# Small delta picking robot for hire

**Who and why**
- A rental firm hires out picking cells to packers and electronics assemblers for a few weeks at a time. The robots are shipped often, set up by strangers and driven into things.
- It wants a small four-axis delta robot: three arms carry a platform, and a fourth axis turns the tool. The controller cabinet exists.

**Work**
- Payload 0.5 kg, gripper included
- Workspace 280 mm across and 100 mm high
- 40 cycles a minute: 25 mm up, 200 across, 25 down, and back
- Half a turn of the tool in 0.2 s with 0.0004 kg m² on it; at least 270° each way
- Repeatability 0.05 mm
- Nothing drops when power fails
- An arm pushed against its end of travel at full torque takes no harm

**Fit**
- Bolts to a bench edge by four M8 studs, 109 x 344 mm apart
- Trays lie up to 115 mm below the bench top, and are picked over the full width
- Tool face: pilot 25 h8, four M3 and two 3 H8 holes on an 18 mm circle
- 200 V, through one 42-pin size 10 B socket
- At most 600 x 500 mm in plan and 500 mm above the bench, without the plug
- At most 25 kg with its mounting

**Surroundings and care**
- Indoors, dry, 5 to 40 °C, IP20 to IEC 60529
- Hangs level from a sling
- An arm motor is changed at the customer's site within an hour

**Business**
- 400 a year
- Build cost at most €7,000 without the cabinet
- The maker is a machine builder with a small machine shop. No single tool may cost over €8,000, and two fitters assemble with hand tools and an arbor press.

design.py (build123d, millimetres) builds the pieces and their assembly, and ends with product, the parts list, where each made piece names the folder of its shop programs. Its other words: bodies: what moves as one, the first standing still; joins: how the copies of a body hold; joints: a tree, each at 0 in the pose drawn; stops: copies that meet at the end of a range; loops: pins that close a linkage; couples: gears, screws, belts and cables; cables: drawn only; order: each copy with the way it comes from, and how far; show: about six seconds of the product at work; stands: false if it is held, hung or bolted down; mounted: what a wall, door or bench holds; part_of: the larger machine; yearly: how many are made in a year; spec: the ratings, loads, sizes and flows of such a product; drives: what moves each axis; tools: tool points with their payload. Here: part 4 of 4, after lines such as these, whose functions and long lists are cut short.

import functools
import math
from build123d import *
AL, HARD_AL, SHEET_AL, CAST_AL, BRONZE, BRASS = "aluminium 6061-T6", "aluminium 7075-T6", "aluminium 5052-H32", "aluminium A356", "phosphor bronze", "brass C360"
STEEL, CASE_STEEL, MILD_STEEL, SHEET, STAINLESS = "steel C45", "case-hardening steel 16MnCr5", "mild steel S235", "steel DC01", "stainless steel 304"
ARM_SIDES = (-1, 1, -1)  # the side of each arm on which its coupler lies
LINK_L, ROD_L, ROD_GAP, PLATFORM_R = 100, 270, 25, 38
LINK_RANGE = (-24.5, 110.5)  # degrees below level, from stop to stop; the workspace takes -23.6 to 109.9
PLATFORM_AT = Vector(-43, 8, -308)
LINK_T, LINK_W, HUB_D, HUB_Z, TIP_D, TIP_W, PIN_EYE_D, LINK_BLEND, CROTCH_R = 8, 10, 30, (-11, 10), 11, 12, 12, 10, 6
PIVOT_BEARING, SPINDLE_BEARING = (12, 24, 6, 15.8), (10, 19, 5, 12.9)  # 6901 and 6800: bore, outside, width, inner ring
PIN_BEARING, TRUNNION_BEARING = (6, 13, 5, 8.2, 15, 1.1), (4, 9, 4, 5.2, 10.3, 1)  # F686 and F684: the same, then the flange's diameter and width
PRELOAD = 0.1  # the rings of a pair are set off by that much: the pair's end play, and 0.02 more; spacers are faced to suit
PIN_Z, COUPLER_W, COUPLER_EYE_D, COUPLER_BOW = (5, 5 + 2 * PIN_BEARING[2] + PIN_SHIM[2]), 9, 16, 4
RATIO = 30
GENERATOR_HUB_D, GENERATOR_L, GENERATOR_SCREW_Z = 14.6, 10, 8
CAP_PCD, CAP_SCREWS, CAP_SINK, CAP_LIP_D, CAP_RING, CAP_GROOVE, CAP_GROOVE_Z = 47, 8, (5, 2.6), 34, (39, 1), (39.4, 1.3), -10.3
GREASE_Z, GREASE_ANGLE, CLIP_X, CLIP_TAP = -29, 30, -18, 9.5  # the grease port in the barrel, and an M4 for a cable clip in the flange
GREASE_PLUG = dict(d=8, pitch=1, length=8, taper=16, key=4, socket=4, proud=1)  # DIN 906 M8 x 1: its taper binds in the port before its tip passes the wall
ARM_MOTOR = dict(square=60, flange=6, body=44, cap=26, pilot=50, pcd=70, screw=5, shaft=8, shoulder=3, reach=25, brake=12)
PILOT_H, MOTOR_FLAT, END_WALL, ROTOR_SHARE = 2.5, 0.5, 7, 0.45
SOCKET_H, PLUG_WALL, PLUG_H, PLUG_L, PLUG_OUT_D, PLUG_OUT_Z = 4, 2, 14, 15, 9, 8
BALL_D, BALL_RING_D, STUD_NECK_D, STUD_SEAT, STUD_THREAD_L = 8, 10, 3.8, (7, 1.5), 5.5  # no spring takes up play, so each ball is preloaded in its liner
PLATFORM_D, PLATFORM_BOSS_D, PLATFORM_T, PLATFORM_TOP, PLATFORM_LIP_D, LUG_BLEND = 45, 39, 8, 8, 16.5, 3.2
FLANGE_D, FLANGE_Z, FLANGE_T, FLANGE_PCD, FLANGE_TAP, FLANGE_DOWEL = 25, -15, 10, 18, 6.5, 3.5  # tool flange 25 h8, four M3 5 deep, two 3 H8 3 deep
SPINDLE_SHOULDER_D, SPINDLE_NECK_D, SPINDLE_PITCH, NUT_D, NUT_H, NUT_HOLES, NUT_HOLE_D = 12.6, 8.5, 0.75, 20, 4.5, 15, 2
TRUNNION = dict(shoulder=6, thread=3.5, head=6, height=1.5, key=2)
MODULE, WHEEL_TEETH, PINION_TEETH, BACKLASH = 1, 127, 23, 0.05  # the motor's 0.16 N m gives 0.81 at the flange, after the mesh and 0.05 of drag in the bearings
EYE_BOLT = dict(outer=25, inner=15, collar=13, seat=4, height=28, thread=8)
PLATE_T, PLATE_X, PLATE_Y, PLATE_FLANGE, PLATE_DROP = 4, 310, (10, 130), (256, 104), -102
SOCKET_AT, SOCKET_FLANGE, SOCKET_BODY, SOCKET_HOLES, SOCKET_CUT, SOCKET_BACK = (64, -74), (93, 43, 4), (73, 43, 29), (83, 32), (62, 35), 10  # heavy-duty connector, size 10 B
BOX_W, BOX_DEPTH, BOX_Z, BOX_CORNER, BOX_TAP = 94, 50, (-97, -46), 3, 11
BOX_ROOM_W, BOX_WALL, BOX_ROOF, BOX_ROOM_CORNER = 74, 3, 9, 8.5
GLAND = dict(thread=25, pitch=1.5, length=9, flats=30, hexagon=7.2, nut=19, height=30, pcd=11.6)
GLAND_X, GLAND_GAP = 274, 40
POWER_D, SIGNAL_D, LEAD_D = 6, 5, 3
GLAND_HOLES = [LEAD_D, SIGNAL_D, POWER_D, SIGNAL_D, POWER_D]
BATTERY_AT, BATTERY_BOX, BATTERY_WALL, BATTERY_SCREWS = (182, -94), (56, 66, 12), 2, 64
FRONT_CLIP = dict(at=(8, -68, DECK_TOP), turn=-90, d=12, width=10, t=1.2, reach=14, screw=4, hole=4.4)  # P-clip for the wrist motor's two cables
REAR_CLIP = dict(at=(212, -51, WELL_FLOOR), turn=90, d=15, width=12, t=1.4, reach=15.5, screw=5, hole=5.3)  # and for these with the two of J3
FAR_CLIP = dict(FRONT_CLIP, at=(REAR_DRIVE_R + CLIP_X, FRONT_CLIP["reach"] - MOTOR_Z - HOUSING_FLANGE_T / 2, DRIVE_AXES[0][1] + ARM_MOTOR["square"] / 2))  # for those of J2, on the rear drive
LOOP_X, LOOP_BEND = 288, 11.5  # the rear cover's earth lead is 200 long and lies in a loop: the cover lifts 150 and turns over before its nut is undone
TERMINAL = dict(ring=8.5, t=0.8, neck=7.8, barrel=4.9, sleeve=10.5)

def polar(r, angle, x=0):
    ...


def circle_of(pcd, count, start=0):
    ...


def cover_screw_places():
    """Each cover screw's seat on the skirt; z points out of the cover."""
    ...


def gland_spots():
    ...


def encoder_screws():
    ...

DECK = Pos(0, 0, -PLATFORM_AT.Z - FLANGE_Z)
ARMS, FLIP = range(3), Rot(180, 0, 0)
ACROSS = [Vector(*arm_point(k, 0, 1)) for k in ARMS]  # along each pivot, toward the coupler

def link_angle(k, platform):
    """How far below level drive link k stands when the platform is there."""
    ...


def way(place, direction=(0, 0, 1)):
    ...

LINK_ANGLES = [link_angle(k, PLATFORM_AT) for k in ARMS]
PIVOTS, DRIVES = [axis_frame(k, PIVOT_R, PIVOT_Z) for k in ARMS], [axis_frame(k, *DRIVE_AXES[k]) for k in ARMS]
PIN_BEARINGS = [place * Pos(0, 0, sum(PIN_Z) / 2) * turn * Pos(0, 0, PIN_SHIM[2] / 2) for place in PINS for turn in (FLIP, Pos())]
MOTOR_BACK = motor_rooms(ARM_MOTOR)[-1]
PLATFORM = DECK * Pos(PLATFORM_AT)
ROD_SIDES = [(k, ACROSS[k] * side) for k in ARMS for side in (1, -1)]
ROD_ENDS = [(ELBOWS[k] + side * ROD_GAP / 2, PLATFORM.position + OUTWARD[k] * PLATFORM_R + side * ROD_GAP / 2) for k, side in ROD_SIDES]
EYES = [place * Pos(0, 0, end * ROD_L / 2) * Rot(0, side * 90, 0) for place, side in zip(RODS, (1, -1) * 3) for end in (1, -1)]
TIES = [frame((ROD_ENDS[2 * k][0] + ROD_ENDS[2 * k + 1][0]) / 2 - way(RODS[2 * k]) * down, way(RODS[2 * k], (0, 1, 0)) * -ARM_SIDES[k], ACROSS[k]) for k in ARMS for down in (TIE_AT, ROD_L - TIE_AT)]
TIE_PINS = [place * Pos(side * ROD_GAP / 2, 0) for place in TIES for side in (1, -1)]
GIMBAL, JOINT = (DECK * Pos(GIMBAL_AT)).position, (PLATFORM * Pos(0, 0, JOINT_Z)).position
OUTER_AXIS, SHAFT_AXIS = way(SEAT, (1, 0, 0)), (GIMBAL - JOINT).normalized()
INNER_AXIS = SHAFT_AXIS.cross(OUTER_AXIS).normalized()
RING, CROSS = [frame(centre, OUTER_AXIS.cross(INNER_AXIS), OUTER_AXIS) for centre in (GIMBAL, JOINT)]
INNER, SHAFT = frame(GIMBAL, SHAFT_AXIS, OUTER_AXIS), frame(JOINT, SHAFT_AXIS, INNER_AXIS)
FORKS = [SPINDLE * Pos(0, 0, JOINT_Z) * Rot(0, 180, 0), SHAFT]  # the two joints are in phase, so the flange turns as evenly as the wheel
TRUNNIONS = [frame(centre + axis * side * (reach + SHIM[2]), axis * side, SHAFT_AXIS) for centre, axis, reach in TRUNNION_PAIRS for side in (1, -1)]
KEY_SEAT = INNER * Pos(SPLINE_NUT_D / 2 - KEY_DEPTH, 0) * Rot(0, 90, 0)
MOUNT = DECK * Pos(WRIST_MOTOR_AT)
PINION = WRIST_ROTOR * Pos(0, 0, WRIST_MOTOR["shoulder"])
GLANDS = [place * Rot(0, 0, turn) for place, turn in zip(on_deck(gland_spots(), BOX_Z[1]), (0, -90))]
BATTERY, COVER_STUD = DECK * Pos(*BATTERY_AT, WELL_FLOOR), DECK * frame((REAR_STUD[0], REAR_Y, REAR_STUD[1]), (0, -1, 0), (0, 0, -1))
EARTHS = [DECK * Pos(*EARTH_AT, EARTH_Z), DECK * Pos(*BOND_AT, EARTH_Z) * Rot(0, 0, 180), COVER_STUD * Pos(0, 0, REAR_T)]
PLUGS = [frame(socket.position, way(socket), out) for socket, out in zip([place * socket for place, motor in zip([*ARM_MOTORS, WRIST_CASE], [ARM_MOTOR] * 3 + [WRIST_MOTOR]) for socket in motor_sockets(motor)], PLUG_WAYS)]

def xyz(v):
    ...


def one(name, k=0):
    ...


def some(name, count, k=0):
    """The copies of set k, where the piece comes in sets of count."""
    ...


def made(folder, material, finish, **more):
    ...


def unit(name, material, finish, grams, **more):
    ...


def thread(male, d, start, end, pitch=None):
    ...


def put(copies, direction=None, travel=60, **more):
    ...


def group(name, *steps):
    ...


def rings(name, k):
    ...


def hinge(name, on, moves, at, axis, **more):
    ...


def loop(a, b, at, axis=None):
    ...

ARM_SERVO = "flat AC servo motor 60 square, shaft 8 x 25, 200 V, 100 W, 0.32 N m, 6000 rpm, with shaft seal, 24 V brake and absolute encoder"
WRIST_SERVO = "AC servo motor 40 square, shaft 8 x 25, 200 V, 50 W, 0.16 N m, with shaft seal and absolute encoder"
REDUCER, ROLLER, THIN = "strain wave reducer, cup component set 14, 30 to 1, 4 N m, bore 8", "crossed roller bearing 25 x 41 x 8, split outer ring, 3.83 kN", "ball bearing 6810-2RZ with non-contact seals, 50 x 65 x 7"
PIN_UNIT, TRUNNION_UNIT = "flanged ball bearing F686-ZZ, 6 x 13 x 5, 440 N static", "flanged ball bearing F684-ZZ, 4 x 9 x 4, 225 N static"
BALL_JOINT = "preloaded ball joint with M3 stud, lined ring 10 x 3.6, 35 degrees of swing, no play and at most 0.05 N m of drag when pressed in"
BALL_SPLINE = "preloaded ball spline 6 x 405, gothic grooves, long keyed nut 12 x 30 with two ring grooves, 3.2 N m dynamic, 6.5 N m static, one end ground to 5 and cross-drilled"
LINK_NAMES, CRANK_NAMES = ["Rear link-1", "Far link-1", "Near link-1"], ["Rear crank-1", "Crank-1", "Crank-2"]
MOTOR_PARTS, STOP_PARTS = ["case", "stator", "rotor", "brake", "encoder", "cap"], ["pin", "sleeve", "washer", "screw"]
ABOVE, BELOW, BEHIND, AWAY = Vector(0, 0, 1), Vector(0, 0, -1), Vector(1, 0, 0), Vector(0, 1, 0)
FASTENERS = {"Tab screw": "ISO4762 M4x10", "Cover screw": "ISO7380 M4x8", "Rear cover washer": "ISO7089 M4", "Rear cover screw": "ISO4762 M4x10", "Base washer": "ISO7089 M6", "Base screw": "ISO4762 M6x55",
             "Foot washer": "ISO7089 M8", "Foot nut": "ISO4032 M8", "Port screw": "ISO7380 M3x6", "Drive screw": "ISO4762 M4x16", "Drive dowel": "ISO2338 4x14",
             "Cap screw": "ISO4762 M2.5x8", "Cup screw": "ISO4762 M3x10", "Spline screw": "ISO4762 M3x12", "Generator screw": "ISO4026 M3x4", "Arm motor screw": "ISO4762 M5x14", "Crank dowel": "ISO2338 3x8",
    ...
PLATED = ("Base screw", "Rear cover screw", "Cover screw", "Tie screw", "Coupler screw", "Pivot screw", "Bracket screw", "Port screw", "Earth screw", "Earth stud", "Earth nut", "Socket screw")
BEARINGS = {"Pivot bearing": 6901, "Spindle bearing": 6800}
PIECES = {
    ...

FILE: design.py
    "Crank": made("crank", HARD_AL, "aluminium"),
    "Rear crank": made("rear_crank", HARD_AL, "aluminium"),
    "Stop pin": made("stop_pin", STEEL, "bright steel"),
    "Coupler": made("coupler", HARD_AL, "aluminium"),
    "Coupler pin": made("coupler_pin", STEEL, "bright steel"),
    "Coupler washer": made("coupler_washer", STAINLESS, "stainless steel"),
    "Rear link": made("rear_link", HARD_AL, "aluminium"),
    "Far link": made("far_link", HARD_AL, "aluminium"),
    "Near link": made("near_link", HARD_AL, "aluminium"),
    "Hub spacer": made("hub_spacer", STEEL, "bright steel"),
    "Pivot bracket": made("pivot_bracket", STEEL, "bright steel"),
    "Pivot shaft": made("pivot_shaft", STEEL, "bright steel"),
    "Pivot washer": made("pivot_washer", BRASS, "brass"),
    "Rod": made("rod", HARD_AL, "aluminium"),
    "Tie plate": made("tie_plate", SHEET_AL, "aluminium"),
    "Tie sleeve": made("tie_sleeve", BRONZE, "bronze"),
    "Platform": made("platform", HARD_AL, "aluminium"),
    "Spindle": made("spindle", STEEL, "bright steel", threads=[thread(True, SPINDLE_BEARING[0], (0, 0, PLATFORM_TOP - PRELOAD), (0, 0, PLATFORM_TOP + NUT_H + 0.5), SPINDLE_PITCH)]),
    "Spindle spacer": made("spindle_spacer", STEEL, "bright steel"),
    "Spindle nut": made("spindle_nut", STEEL, "blackened steel", threads=[thread(False, SPINDLE_BEARING[0], (0, 0, 0), (0, 0, NUT_H), SPINDLE_PITCH)]),
    "Fork": made("fork", STEEL, "blackened steel"),
    "Shaft fork": made("shaft_fork", STEEL, "blackened steel"),
    "Cross": made("cross", STEEL, "blackened steel"),
    "Inner holder": made("inner_holder", STEEL, "blackened steel"),
    "Gimbal ring": made("gimbal_ring", STEEL, "blackened steel"),
    "Outer holder": made("outer_holder", HARD_AL, "aluminium"),
    "Gimbal seat": made("gimbal_seat", STEEL, "blackened steel"),
    "Seat spacer": made("seat_spacer", AL, "aluminium"),
    "Wrist wheel": made("wrist_wheel", STEEL, "bright steel"),
    "Wrist pinion": made("wrist_pinion", CASE_STEEL, "bright steel"),
    "Motor mount": made("motor_mount", AL, "aluminium"),
    "Gear lid": made("gear_lid", SHEET_AL, "aluminium"),
    "Arm motor case": unit(ARM_SERVO, "aluminium", "black paint", 290, threads=[thread(False, 3, (*at, MOTOR_BACK), (*at, MOTOR_BACK + END_WALL)) for at in encoder_screws()]),
    "Arm motor stator": unit(ARM_SERVO, "copper and electrical steel", "copper", 190),
    "Arm motor rotor": unit(ARM_SERVO, "steel", "bright steel", 140),
    "Arm motor brake": unit(ARM_SERVO, "steel", "blackened steel", 150),
    "Arm motor encoder": unit(ARM_SERVO, "FR4", "green plastic", 12),
    "Arm motor cap": unit(ARM_SERVO, "PBT", "#d0202c plastic", 55),
    "Wrist motor case": unit(WRIST_SERVO, "aluminium", "black paint", 105),
    "Wrist motor stator": unit(WRIST_SERVO, "copper and electrical steel", "copper", 65),
    "Wrist motor rotor": unit(WRIST_SERVO, "steel", "bright steel", 70),
    "Wrist motor encoder": unit(WRIST_SERVO, "FR4", "green plastic", 6),
    "Wrist motor cap": unit(WRIST_SERVO, "PBT", "#d0202c plastic", 22),
    "Motor plug": unit("angled power plug for a servo, size 10, keyed, 6 pins, 250 V, 5 A", "PA66", "black plastic", 9),
    "Encoder plug": unit("angled encoder plug for a servo, size 12, keyed, 9 pins, 30 V, 1 A", "PA66", "black plastic", 10),
    "Circular spline": unit(REDUCER, "cast iron", "grey steel", 45),
    "Flexspline": unit(REDUCER, "alloy steel", "bright steel", 18),
    "Wave generator": unit(REDUCER, "bearing steel", "bright steel", 27, threads=[thread(False, 3, (*polar(ARM_MOTOR["shaft"] / 2, angle), GENERATOR_SCREW_Z), (*polar(GENERATOR_HUB_D / 2, angle), GENERATOR_SCREW_Z)) for angle in (0, -90)]),
    "Output bearing outer ring": unit(ROLLER, "bearing steel", "ground steel", 29),
    "Output bearing inner ring": unit(ROLLER, "bearing steel", "ground steel", 21),
    "Shaft seal": unit("rotary shaft seal 30 x 37 x 4, NBR", "rubber NBR", "black rubber", 2),
    "Grease plug": unit("taper screw plug DIN906 M8x1, steel, hexagon socket 4", MILD_STEEL, "blackened steel", 2.5,
                        threads=[{**thread(True, GREASE_PLUG["d"], (0, 0, 0), (0, 0, -GREASE_PLUG["length"]), GREASE_PLUG["pitch"]), "taper": f"1:{GREASE_PLUG['taper']}"}]),
    "Seat bearing outer ring": unit(THIN, "bearing steel", "ground steel", 23.6),
    "Seat bearing inner ring": unit(THIN, "bearing steel", "ground steel", 27.6),
    "Coupler bearing outer ring": unit(PIN_UNIT, "bearing steel", "ground steel", 1.8),
    "Coupler bearing inner ring": unit(PIN_UNIT, "bearing steel", "ground steel", 1.2),
    "Coupler shim": unit("bearing shim 6 x 8 x 0.5, picked in steps of 0.01", "stainless steel", "stainless steel", 0.085),
    "Stop sleeve": unit("polyurethane buffer sleeve 6 x 14 x 10, 90 Shore A", "polyurethane rubber", "black rubber", 1.5),
    "Stop washer": unit("large or penny washer ISO7093 M3, 9 x 0.8, zinc steel", "steel", "zinc steel", 0.35),
    "Trunnion bearing outer ring": unit(TRUNNION_UNIT, "bearing steel", "ground steel", 0.72),
    "Trunnion bearing inner ring": unit(TRUNNION_UNIT, "bearing steel", "ground steel", 0.4),
    "Trunnion screw": unit("precision shoulder screw with low head, shoulder 4 x 6, M3 x 3.5, 12.9", "alloy steel 12.9", "blackened steel", 1.05,
                           threads=[thread(True, 3, (0, 0, -TRUNNION["shoulder"]), (0, 0, -TRUNNION["shoulder"] - TRUNNION["thread"]))]),
    "Trunnion shim": unit("bearing shim 4 x 6 x 0.5, picked in steps of 0.01", "stainless steel", "stainless steel", 0.06),
    "Ball joint ring": unit(BALL_JOINT, "stainless steel", "stainless steel", 0.9),
    "Ball joint stud": unit(BALL_JOINT, "steel", "blackened steel", 2.7, threads=[thread(True, 3, (0, 0, (TIP_W - ROD_GAP) / 2), (0, 0, (TIP_W - ROD_GAP) / 2 - STUD_THREAD_L))]),
    "Spline shaft": unit(BALL_SPLINE, "bearing steel", "blackened steel", 83),
    "Spline nut": unit(BALL_SPLINE, "bearing steel", "ground steel", 19),
    "Spline nut key": unit("parallel key DIN6885 A 2 x 2 x 8, steel C45", "steel C45", "bright steel", 0.24),
    "Spline nut circlip": unit("shaft circlip DIN 471 12 x 1, groove 11.5 x 1.1", "spring steel", "blackened steel", 0.5),
    "Fork pin": unit("slotted spring pin ISO 8752 2 x 10, heavy duty, 2.82 kN", "spring steel", "blackened steel", 0.146, flexible=True),
    "Eye bolt": unit("lifting eye M6, ring 25 x 15, 75 kg", "steel", "zinc steel", 16, threads=[thread(True, 6, (0, 0, 0), (0, 0, -EYE_BOLT["thread"]))]),
    "Socket": unit("heavy-duty bulkhead socket, size 10 B, 42 pins and earth, 250 V, 10 A", "aluminium", "grey paint", 190),
    "Cable gland": unit("cable gland M25 x 1.5 with insert for five cables, 2 x 6, 2 x 5 and 3 mm, nylon", "PA6", "black plastic", 22, threads=[thread(True, GLAND["thread"], (0, 0, 0), (0, 0, -GLAND["length"]), GLAND["pitch"])]),
    "Battery holder": unit("battery holder 4 x AA, with leads and 0.5 A resettable fuse, 6 V", "PP", "black plastic", 18),
    "Front clip": unit("nylon P-clip 12 mm, 10 wide, M4, black", "PA6", "black plastic", 0.95, flexible=True),
    "Rear clip": unit("nylon P-clip 15 mm, 12 wide, M5, black", "PA6", "black plastic", 1.57),
    "Earth washer": unit("spring lock washer M4, DIN 127 B, 4.1 x 7.6 x 0.9", "spring steel", "zinc steel", 0.2),
    "Earth terminal": unit("crimp ring terminal M4, 1.5-2.5 mm2", "copper", "tin", 0.8),
    "Foot stud": {"bought": "ROD M8x40", "hosted": True},
    **{name: {"bought": size, **({"finish": "zinc steel"} if name in PLATED else {})} for name, size in FASTENERS.items()},
    **{f"{name} {ring} ring": {"bought": f"BEARING {size}"} for name, size in BEARINGS.items() for ring in ("outer", "inner")},
}

BODIES, JOINS, JOINTS, STOP_LIST, LOOPS, COUPLES, DRIVE_LIST, ORDER = {"frame": []}, [], [], [], [], [], [], [put("Base-1")]
PIN_REACH = PIN_Z[1] - PIN_Z[0] + 0.5


def press(*pairs):
    JOINS.extend([a, b, "press"] for a, b in pairs)


def pin_copies(i):
    return [one(name, i) for name in ("Coupler pin", "Coupler shim", "Coupler washer", "Coupler screw")] + some("Coupler bearing inner ring", 2, i)


def eye_steps(i):
    return [put(rings("Coupler bearing", 2 * i), -ACROSS[i // 2], 10), put(one("Coupler shim", i), ACROSS[i // 2], 10), put(rings("Coupler bearing", 2 * i + 1), ACROSS[i // 2], 10)]


def pin_screw(i):
    return [put(one("Coupler washer", i), ACROSS[i // 2], 3), put(one("Coupler screw", i), ACROSS[i // 2], 10)]


def trunnion_copies(pair):
    return [copy for name in ("Trunnion shim", "Trunnion bearing inner ring", "Trunnion screw") for copy in some(name, 2, pair)]


def trunnion_steps(pair):
    return [put(copies, way(TRUNNIONS[i]), 15) for i in (2 * pair, 2 * pair + 1) for copies in (one("Trunnion shim", i), rings("Trunnion bearing", i), one("Trunnion screw", i))]


def earth_steps(i, fastener):
    return [put(copy, way(EARTHS[i]), 20) for copy in (one("Earth terminal", i), one("Earth washer", i), fastener)]


def arm_pose(platform):
    return {f"J{k + 1}": round(link_angle(k, platform) - LINK_ANGLES[k], 2) for k in ARMS}


# Each arm's range ends where its crank's sleeve meets the housing; the wrist shaft slides freely and stops nothing. The controller watches the flange against the workspace, in jogging too,
# and so limits the three arms together: no rod meets a link there, no ball joint swings over 35 degrees, and the shaft clears the dome
# Rated and peak torque are the reducer's limits, which the amplifier keeps; the motor could give 7 and 21 N m through it
for k in ARMS:  # each drive turns a crank, whose coupler holds the drive link at the same angle
    n, side, axis = k + 1, ACROSS[k], ACROSS[k] * ARM_SIDES[k]
    ends, stop = [round(end - LINK_ANGLES[k], 2) for end in LINK_RANGE], [one(f"Stop {part}", k) for part in STOP_PARTS]
    BODIES[f"crank {n}"] = [CRANK_NAMES[k], *[one(name, k) for name in ("Crank dowel", "Output flange", "Output bearing inner ring", "Clamp ring", "Flexspline", "Cup washer")],
                            *some("Crank screw", 6, k), *some("Cup screw", 6, k), *pin_copies(2 * k), *stop]
    BODIES[f"rotor {n}"] = [one("Arm motor rotor", k), one("Wave generator", k), *some("Generator screw", 2, k)]
    BODIES[f"coupler {n}"] = [one("Coupler", k), *some("Coupler bearing outer ring", 4, k)]
    BODIES[f"link {n}"] = [LINK_NAMES[k], *some("Pivot bearing outer ring", 2, k), *pin_copies(2 * k + 1), one("Ball joint stud", 4 * k), one("Ball joint stud", 4 * k + 2)]
    JOINTS += [hinge(f"J{n}", "frame", f"crank {n}", DRIVES[k], axis, range=ends),
               hinge(f"J{n} rotor", "frame", f"rotor {n}", DRIVES[k], axis),
               hinge(f"pivot {n}", "frame", f"link {n}", PIVOTS[k], axis),
               hinge(f"crank pin {n}", f"crank {n}", f"coupler {n}", PIN_BEARINGS[4 * k], axis)]
    STOP_LIST += [{"joint": f"J{n}", "at": end, "between": [one("Stop sleeve", k), one("Drive housing", k)]} for end in ends]
    LOOPS.append(loop(f"coupler {n}", f"link {n}", PIN_BEARINGS[4 * k + 2], axis))
    COUPLES.append({"follows": f"J{n} rotor", "drive": f"J{n}", "ratio": -RATIO, "between": [one("Wave generator", k), one("Flexspline", k)], "unit": True})
    DRIVE_LIST.append({"joint": f"J{n}", "by": [one("Arm motor stator", k), one("Arm motor rotor", k)], "rated": 4, "peak": 9, "speed": 1000, "brake": True})
    press((one("Shaft seal", k), one("Bearing cap", k)), (one("Crank dowel", k), one("Output flange", k)), (one("Coupler pin", 2 * k), CRANK_NAMES[k]), (one("Coupler pin", 2 * k + 1), LINK_NAMES[k]))
    press((one("Stop pin", k), CRANK_NAMES[k]), (one("Stop sleeve", k), one("Stop pin", k)))
    press((one("Pivot shaft", k), one("Pivot bracket", k)), *[(ring, one("Coupler", k)) for ring in some("Coupler bearing outer ring", 4, k)])
    for i in (2 * k, 2 * k + 1):
        press((one("Pivot bearing outer ring", i), LINK_NAMES[k]), (one("Drive dowel", i), "Base-1"), (one("Bracket dowel", i), one("Pivot bracket", k)))
    coupler_steps = [group(f"coupler {n}", put(one("Coupler", k)), *eye_steps(2 * k), *eye_steps(2 * k + 1))]
    ORDER += [group(f"link {n}", put(LINK_NAMES[k]), put(rings("Pivot bearing", 2 * k), -side, 15), put(one("Hub spacer", k), side, 30), put(rings("Pivot bearing", 2 * k + 1), side, 30), put(one("Coupler pin", 2 * k + 1), side, 20),
                    group(f"bracket {n}", put(one("Pivot bracket", k)), put(one("Pivot shaft", k), -side, 35), put(some("Bracket dowel", 2, k), ABOVE, 15)), put(f"@bracket {n}", -side, 25),
                    put(one("Pivot washer", k), side, 10), put(one("Pivot screw", k), side, 20), *(coupler_steps + [put(f"@coupler {n}", side, 20), *pin_screw(2 * k + 1)] if k else [])),
              put(f"@link {n}", BELOW, 200), put(some("Bracket screw", 2, k), BELOW, 30),
              group(f"drive {n}", put(one("Drive housing", k)), put(rings("Output bearing", k), side, 20),
                    group(f"flange {n}", put(one("Output flange", k)), put(one("Crank dowel", k), side, 12)), put(f"@flange {n}", side, 25),
                    group(f"cap {n}", put(one("Bearing cap", k)), put(one("Shaft seal", k), side, 10), put(one("Cap O-ring", k), -side, 10)), put(f"@cap {n}", side, 20), put(some("Cap screw", CAP_SCREWS, k), side, 15),
                    put(one("Clamp ring", k), -side, 40), put(one("Flexspline", k), -side, 40), put(one("Cup washer", k), -side, 40), put(some("Cup screw", 6, k), -side, 45),
                    put(one("Circular spline", k), -side, 20), put(some("Spline screw", 6, k), -side, 25),
                    group(f"motor {n}", put([one(f"Arm motor {part}", k) for part in MOTOR_PARTS]), put(some("Encoder cap screw", 4, k), -side, 35), put(one("Wave generator", k), side, 15),
                          put(one("Generator screw", 2 * k), way(DRIVES[k], (1, 0, 0)), 35), put(one("Generator screw", 2 * k + 1), ABOVE, 35)),
                    put(f"@motor {n}", -side, 20), put(some("Arm motor screw", 4, k), -side, 95), put(one("Grease plug", k), way(DRIVES[k], polar(1, GREASE_ANGLE)), 15),
                    group(f"crank {n}", put(CRANK_NAMES[k]), put(one("Coupler pin", 2 * k), side, 15), *[put(copy, -side, 15) for copy in stop]), put(f"@crank {n}", side, 25), put(some("Crank screw", 6, k), side, 15)),
              put(f"@drive {n}", path=[xyz(side * -PIN_REACH), xyz(ABOVE * 120)]) if k else put(f"@drive {n}", ABOVE, 120),
              put(some("Drive dowel", 2, k), ABOVE, 80), put(some("Drive screw", 4, k), ABOVE, 80)]
    ORDER += pin_screw(2 * k) if k else coupler_steps + [put(f"@coupler {n}", path=[xyz(side * PIN_REACH), xyz(BELOW * 100)]), *pin_screw(0), *pin_screw(1)]

# The wrist: pinion and wheel turn a hollow gimbal, through which the spline shaft slides down to the platform's joint
BODIES["wrist rotor"] = ["Wrist motor rotor-1", "Wrist pinion-1", "Pinion screw-1"]
BODIES["outer holder"] = ["Outer holder-1", "Wrist wheel-1", *some("Wheel screw", 4), *some("Seat bearing inner ring", 2), *some("Trunnion bearing outer ring", 2, 1)]
BODIES["gimbal ring"] = ["Gimbal ring-1", *trunnion_copies(1), *some("Trunnion bearing outer ring", 2)]
BODIES["inner holder"] = ["Inner holder-1", "Spline nut-1", "Spline nut key-1", "Spline nut screw-1", *some("Spline nut circlip", 2), *trunnion_copies(0)]
BODIES["wrist shaft"] = ["Spline shaft-1", "Shaft fork-1", "Fork pin-2", *some("Trunnion bearing outer ring", 2, 3)]
BODIES["cross"] = ["Cross-1", *trunnion_copies(2), *trunnion_copies(3)]
BODIES["flange"] = ["Spindle-1", "Spindle spacer-1", "Spindle nut-1", "Fork-1", "Fork pin-1", *some("Trunnion bearing outer ring", 2, 2), *some("Spindle bearing inner ring", 2)]
BODIES["platform"] = ["Platform-1", *some("Spindle bearing outer ring", 2), *[one("Ball joint stud", i) for i in range(1, 12, 2)]]
for pair, housing in enumerate(["Gimbal ring-1", "Outer holder-1", "Fork-1", "Shaft fork-1"]):
    press(*[(ring, housing) for ring in some("Trunnion bearing outer ring", 2, pair)])
for i in range(2):
    press((one("Seat bearing outer ring", i), "Gimbal seat-1"), (one("Seat dowel", i), "Base-1"), (one("Spindle bearing outer ring", i), "Platform-1"))
    JOINS.append([one("Spline nut circlip", i), "Spline nut-1", "snap"])
press(("Fork-1", "Spindle-1"), ("Fork pin-1", "Fork-1"), ("Shaft fork-1", "Spline shaft-1"), ("Fork pin-2", "Shaft fork-1"))
ORDER += [group("gimbal", put("Gimbal seat-1"), put(rings("Seat bearing", 0), ABOVE, 30), put("Seat spacer-1", ABOVE, 30), put(rings("Seat bearing", 1), ABOVE, 30),
                group("holders", put("Spline nut-1"), put("Spline nut key-1", way(KEY_SEAT), 5), put("Spline nut circlip-1", -SHAFT_AXIS, 12), put("Inner holder-1", SHAFT_AXIS, 25),
                      put("Spline nut circlip-2", SHAFT_AXIS, 12), put("Spline nut screw-1", way(KEY_SEAT), 10), put("Gimbal ring-1", way(RING), 25), *trunnion_steps(0), put("Outer holder-1", BELOW, 35), *trunnion_steps(1)), put("@holders", BELOW, 40)),
          put(some("Seat dowel", 2), ABOVE, 20), put("@gimbal", ABOVE, 100),
          group("wrist motor", put([f"Wrist motor {part}-1" for part in MOTOR_PARTS if part != "brake"]), put("Wrist pinion-1", ABOVE, 25), put("Pinion screw-1", way(PINION, (1, 0, 0)), 15),
                put("Motor mount-1", ABOVE, 50), put(some("Wrist motor screw", 2), BELOW, 75), put("Motor plug-4", way(PLUGS[6]), 15), put("Encoder plug-4", way(PLUGS[7]), 15)),
          put("@wrist motor", ABOVE, 120), put(some("Mount screw", 4), ABOVE), put("Wrist wheel-1", ABOVE), put(some("Wheel screw", 4), ABOVE, 20), put("Gear lid-1", ABOVE), put(some("Lid screw", 6), ABOVE, 20),
          group("platform", put("Platform-1"), put(rings("Spindle bearing", 0), BELOW, 15), put("Spindle spacer-1", ABOVE, 20), put(rings("Spindle bearing", 1), ABOVE, 20), put("Spindle-1", BELOW, 40),
                put("Spindle nut-1", ABOVE, 25), put("Fork-1", ABOVE, 15), put("Fork pin-1", way(FORKS[0], (0, 1, 0)), 15), put("Cross-1", ABOVE, 15), *trunnion_steps(2),
                group("wrist shaft", put("Shaft fork-1"), put("Spline shaft-1", SHAFT_AXIS, 15), put("Fork pin-2", way(SHAFT, (0, 1, 0)), 15)), put("@wrist shaft", SHAFT_AXIS, 20), *trunnion_steps(3)),
          put("@platform", -SHAFT_AXIS, 250)]

for i, (k, side) in enumerate(ROD_SIDES):  # six rods on ball joints
    name = f"rod {k + 1}{'ab'[i % 2]}"
    BODIES[name] = [one("Rod", i), *some("Ball joint ring", 2, i)]
    press(*[(ring, one("Rod", i)) for ring in some("Ball joint ring", 2, i)])
    if i % 2:
        LOOPS.append(loop(name, f"link {k + 1}", ROD_ENDS[i][0]))
    else:
        JOINTS.append({"name": f"elbow {k + 1}", "type": "ball", "on": f"link {k + 1}", "moves": name, "at": xyz(ROD_ENDS[i][0]), "axis": xyz(side)})
    if i:
        LOOPS.append(loop(name, "platform", ROD_ENDS[i][1]))
    ORDER += [group(name, put(one("Rod", i)), *[put([one("Ball joint ring", j), one("Ball joint stud", j)], -way(EYES[j]), 12) for j in (2 * i, 2 * i + 1)]), put(f"@{name}", side, 12)]
for i, place in enumerate(TIES):  # the ties keep the rods of a pair from spinning
    name, pair, normal = f"tie {i + 1}", i // 2 + 1, way(place)
    BODIES[name] = [copy for piece in ("Tie plate", "Tie sleeve", "Tie screw", "Tie nut") for copy in some(piece, 2, i)]
    JOINTS.append(hinge(name, f"rod {pair}a", name, TIE_PINS[2 * i], normal))
    if i % 2:
        LOOPS.append(loop(name, f"rod {pair}b", TIE_PINS[2 * i + 1], normal))
    else:
        JOINTS.append(hinge(f"rod {pair}b", name, f"rod {pair}b", TIE_PINS[2 * i + 1], normal))
    ORDER += [put(some("Tie sleeve", 2, i), normal, 10), put(one("Tie plate", 2 * i), normal, 10), put(some("Tie screw", 2, i), normal, 16), put(one("Tie plate", 2 * i + 1), -normal, 10), put(some("Tie nut", 2, i), -normal, 10)]

JOINTS += [{"name": "platform", "type": "ball", "on": "rod 1a", "moves": "platform", "at": xyz(ROD_ENDS[0][1]), "axis": xyz(ACROSS[0])},
           hinge("J4", "frame", "outer holder", GIMBAL, ABOVE, range=[-360, 360]),
           hinge("J4 rotor", "frame", "wrist rotor", MOUNT, ABOVE),
           hinge("gimbal outer", "outer holder", "gimbal ring", GIMBAL, OUTER_AXIS),
           hinge("gimbal inner", "gimbal ring", "inner holder", GIMBAL, INNER_AXIS),
           {"name": "spline", "type": "slide", "on": "inner holder", "moves": "wrist shaft", "at": xyz(GIMBAL), "axis": xyz(SHAFT_AXIS)},
           hinge("cross", "wrist shaft", "cross", JOINT, INNER_AXIS),
           hinge("flange", "platform", "flange", PLATFORM, ABOVE)]
LOOPS += [loop("cross", "flange", place * Pos(0, 0, TRUNNION_BEARING[2] / 2), OUTER_AXIS) for place in TRUNNIONS[4:6]]
COUPLES.append({"follows": "J4 rotor", "drive": "J4", "ratio": -WHEEL_TEETH / PINION_TEETH, "between": ["Wrist pinion-1", "Wrist wheel-1"]})
DRIVE_LIST.append({"joint": "J4", "by": ["Wrist motor stator-1", "Wrist motor rotor-1"], "rated": 0.75, "peak": 2.2, "speed": 3000, "brake": False})

for k, motor in enumerate(["Arm motor"] * 3 + ["Wrist motor"]):
    press((one("Motor plug", k), one(f"{motor} case", k % 3)), (one("Encoder plug", k), one(f"{motor} cap", k % 3)))
press(("Earth stud-1", "Rear cover-1"))
JOINS += [[cell, "Battery holder-1", "snap"] for cell in some("Cell", 4)]
ORDER += [put(some("Motor plug", 3) + some("Encoder plug", 3), ABOVE, 20), put("Port plate-1", BELOW, 20), put(some("Port screw", 4), BELOW, 20),
          put("Connector plate-1", BELOW), put(some("Plate screw", 2), BELOW, 80), put("Socket-1", BEHIND, 20),
          group("terminal box", put("Terminal box-1"), put(some("Cable gland", 2), ABOVE, 15)), put("@terminal box", path=[xyz(BEHIND * -12), xyz(BELOW * 100)]), put(some("Socket screw", 4), BEHIND, 45),
          put("Battery holder-1", ABOVE), put(some("Battery screw", 2), ABOVE), put(some("Cell", 4), ABOVE), *earth_steps(0, "Earth screw-1"), *earth_steps(1, "Earth screw-2"),
          *[put(some(f"{where} {part}", count), ABOVE) for where, count in (("Front", 2), ("Rear", 1)) for part in ("clip", "clip washer", "clip screw")],
          put("Stand-1", path=[xyz(BELOW * 45), xyz(BEHIND * 320)]), put(some("Base washer", 6), ABOVE, 20), put(some("Base screw", 6), ABOVE, 70),
          put(some("Foot stud", 4), BELOW, 45), put(some("Foot washer", 4), ABOVE, 20), put(some("Foot nut", 4), ABOVE, 20),
          put(some("Eye bolt", 4), ABOVE, 20), put(some("Cover tab", 4), ABOVE, 30), put(some("Tab screw", 4), ABOVE, 30), put("Dome cover-1", ABOVE, 200),
          *[put(one("Cover screw", i), way(place), 15) for i, place in enumerate(cover_screw_places())],
          group("rear cover", put("Rear cover-1"), put("Earth stud-1", AWAY, 15), *earth_steps(2, "Earth nut-1")), put("@rear cover", ABOVE, 80), put(some("Rear cover washer", 4), ABOVE, 20), put(some("Rear cover screw", 4), ABOVE, 20)]


def cable(d, finish, start, points):
    """From a plug or terminal, through points (x, y, z) or (x, y, z, direction); the last has its direction."""
    spots = [start.position] + [(DECK * Pos(*point[:3])).position for point in points]
    between = lambda k: (spots[k + 1] - spots[k]).normalized() + (spots[k] - spots[k - 1]).normalized()
    ways = [way(start, (1, 0, 0))] + [point[3] if len(point) > 3 else between(k + 1) for k, point in enumerate(points)]
    return {"d": d, "finish": finish, "through": [["frame", xyz(spot), xyz(direction.normalized())] for spot, direction in zip(spots, ways)]}


def through_clip(clip, side, up=0):
    x, y, z = clip["at"]
    return [(x + end * (clip["width"] / 2 + 1), y + side, z + clip["t"] + clip["d"] / 2 + up, BEHIND) for end in (-1, 1)]


def through_gland(gland, hole):
    """Down through the gland, and round into the back of the socket."""
    x, y, _ = (GLANDS[gland] * Pos(circle_of(GLAND["pcd"], len(GLAND_HOLES))[hole])).position
    roof, back = BOX_Z[1] - BOX_ROOF, PLATE_X - PLATE_T - SOCKET_BACK
    return [(x, y, GLAND_TOP, BELOW), (x, y, roof, BELOW), (back, y, roof - (back - x), BEHIND)]


def far_run(hole):
    """Down behind the rear motor into the far gland."""
    points = through_gland(0, hole)
    (x, y, *_), centre = points[0], GLAND_X - FAR_BEND
    across, up = polar(x - centre, 45, centre)
    return [(across, y, GLAND_TOP + up, BEHIND + BELOW), *points]


def service_loop():
    """Up from the base's boss, to the rear and back under the rear cover's slope, and up to its stud."""
    (x, y, z), stud = BARRELS[1].position - DECK.position, BARRELS[2].position - DECK.position
    lane, level = stud.Y - 2 * LOOP_BEND, z + 2 * LOOP_BEND
    return [(x - LOOP_BEND, y - 2, z + LOOP_BEND, ABOVE), (x, y - 4, level, BEHIND), (LOOP_X, lane, level, BEHIND), (LOOP_X + LOOP_BEND, lane + LOOP_BEND, level, AWAY),
            (LOOP_X, stud.Y, level, -BEHIND), (stud.X + stud.Z - level, stud.Y, level, -BEHIND), (*stud, ABOVE)]


def near_run(hole):
    """Across behind the rear crank into the near gland."""
    points = through_gland(1, hole)
    (x, y, *_), centre = points[0], gland_spots()[1][1] - NEAR_BEND
    return [(x, lane, GLAND_TOP + y - centre, AWAY) for lane in (0, centre)] + points


GLAND_TOP, FAR_BEND, NEAR_BEND = BOX_Z[1] + GLAND["height"], 32, 24
OUTLETS = [place * Pos(PLUG_L, 0, PLUG_OUT_Z) for place in PLUGS]
BARRELS = [place * Pos(TERMINAL["neck"] + TERMINAL["sleeve"], 0, TERMINAL["barrel"] / 2) for place in EARTHS]

ROUTES = [far_run(2), [(228, 110, 46), *far_run(1)],
          [(75, 100, 76), (120, 68, 60), *through_clip(FAR_CLIP, -2.9), (218, 66, 47), *far_run(4)],
          [(95, 122, 76), (124, 78, 61), *through_clip(FAR_CLIP, 3.1), (218, 74, 43), *far_run(3)],
          [(75, -104, 73), (125, -66, 53), (165, -55, 2), *through_clip(REAR_CLIP, -2.8, 2.8), *near_run(2)],
          [(95, -124, 73), (140, -80, 57), (168, -49, 10), *through_clip(REAR_CLIP, 3, 3), (250, -35, -3), *near_run(3)],
          [(-70, -70, 12, BEHIND), *through_clip(FRONT_CLIP, 2.9), (70, -55, 8), (138, -48, 8), *through_clip(REAR_CLIP, 2.8, -2.8), *near_run(4)],
          [(-124, -74, -4, ABOVE), (-105, -79, 15, BEHIND), (-60, -77, 11), *through_clip(FRONT_CLIP, -3.1), (70, -62, 8), (138, -55, 8), *through_clip(REAR_CLIP, -3, -3), *near_run(1)]]

# Supply and signals all come from the controller's cabinet through the socket. The cabinet holds the breaker and the current limits, and its stop circuit cuts the amplifiers and lets the brakes fall in.
# A separate monitor in the cabinet reads the arms' encoders and trips that circuit as soon as the three arms together leave the workspace.
#   200 V, three phases from each servo amplifier: J1 to J3 1.1 A rated and 3.3 A at most, J4 0.6 and 1.8 A; power cables 6 x 0.34 mm2 with earth core and screen, to the motor plugs
#   24 V from the brake outputs, 0.3 A for each of J1 to J3: two cores of the same cables
#   5 V, 0.15 A for each encoder, its serial pair, and the 6 V battery that keeps its count: encoder cables 3 x 2 x 0.14 mm2 with screen, to the encoder plugs
#   6 V from four AA cells, fused in their holder: a twin lead to the socket, where it is bridged to the four encoder cables
#   Protective earth: 1.5 mm2 from the socket's earth pin to a bare boss of the base, and from a second boss to the rear cover's stud, round which the coat is masked;
#   stand, connector plate and terminal box are bonded by their bare, screwed faces
CABLES = [cable(SIGNAL_D if i % 2 else POWER_D, "black rubber", OUTLETS[i], points) for i, points in enumerate(ROUTES)]
CABLES += [cable(LEAD_D, "black rubber", BATTERY * Pos(BATTERY_BOX[0] / 2, 12, BATTERY_BOX[2] / 2), [(258, -58, -28), *near_run(0)]),
           cable(LEAD_D, "green plastic", BARRELS[0], [(309, 108, -13, -AWAY), (294, 88, -1), *through_gland(0, 0)]),
           cable(LEAD_D, "green plastic", BARRELS[1], service_loop())]

PICK, NEAR_PLACE, FAR_PLACE = circle_of(250, 3, 180)
LOW, HIGH = PLATFORM_AT.Z, PLATFORM_AT.Z + 25
MOVES = [(spot, z, turn, seconds) for spot, turn in ((PICK, -180), (NEAR_PLACE, 270), (FAR_PLACE, 90)) for z, seconds in ((HIGH, 0.9), (LOW, 0.35), (HIGH, 0.35))]
MOVES += [((0, 0), HIGH + 5, 0, 0.6), (tuple(PLATFORM_AT)[:2], LOW, 0, 0.6)]
SHOW = [{"move": {**arm_pose((*spot, z)), "J4": turn}, "seconds": seconds} for spot, z, turn, seconds in MOVES]

product = {
    "name": "Four-axis delta picking robot",
    "yearly": 400,
    "pieces": PIECES,
    "bodies": BODIES,
    "joins": JOINS,
    "joints": JOINTS,
    "stops": STOP_LIST,
    "loops": LOOPS,
    "couples": COUPLES,
    "drives": DRIVE_LIST,
    "tools": [{"on": "Spindle-1", "at": xyz(PLATFORM * Pos(0, 0, FLANGE_Z)), "payload_kg": 0.5}],
    "cables": CABLES,
    "order": ORDER,
    "show": SHOW,
    "stands": False,
    "mounted": ["Stand-1", *some("Foot stud", 4)],
    "part_of": "picking cell, to whose bench the stand is bolted",
    "spec": {"grams": 20000, "volts": 200, "ip": 20},
}
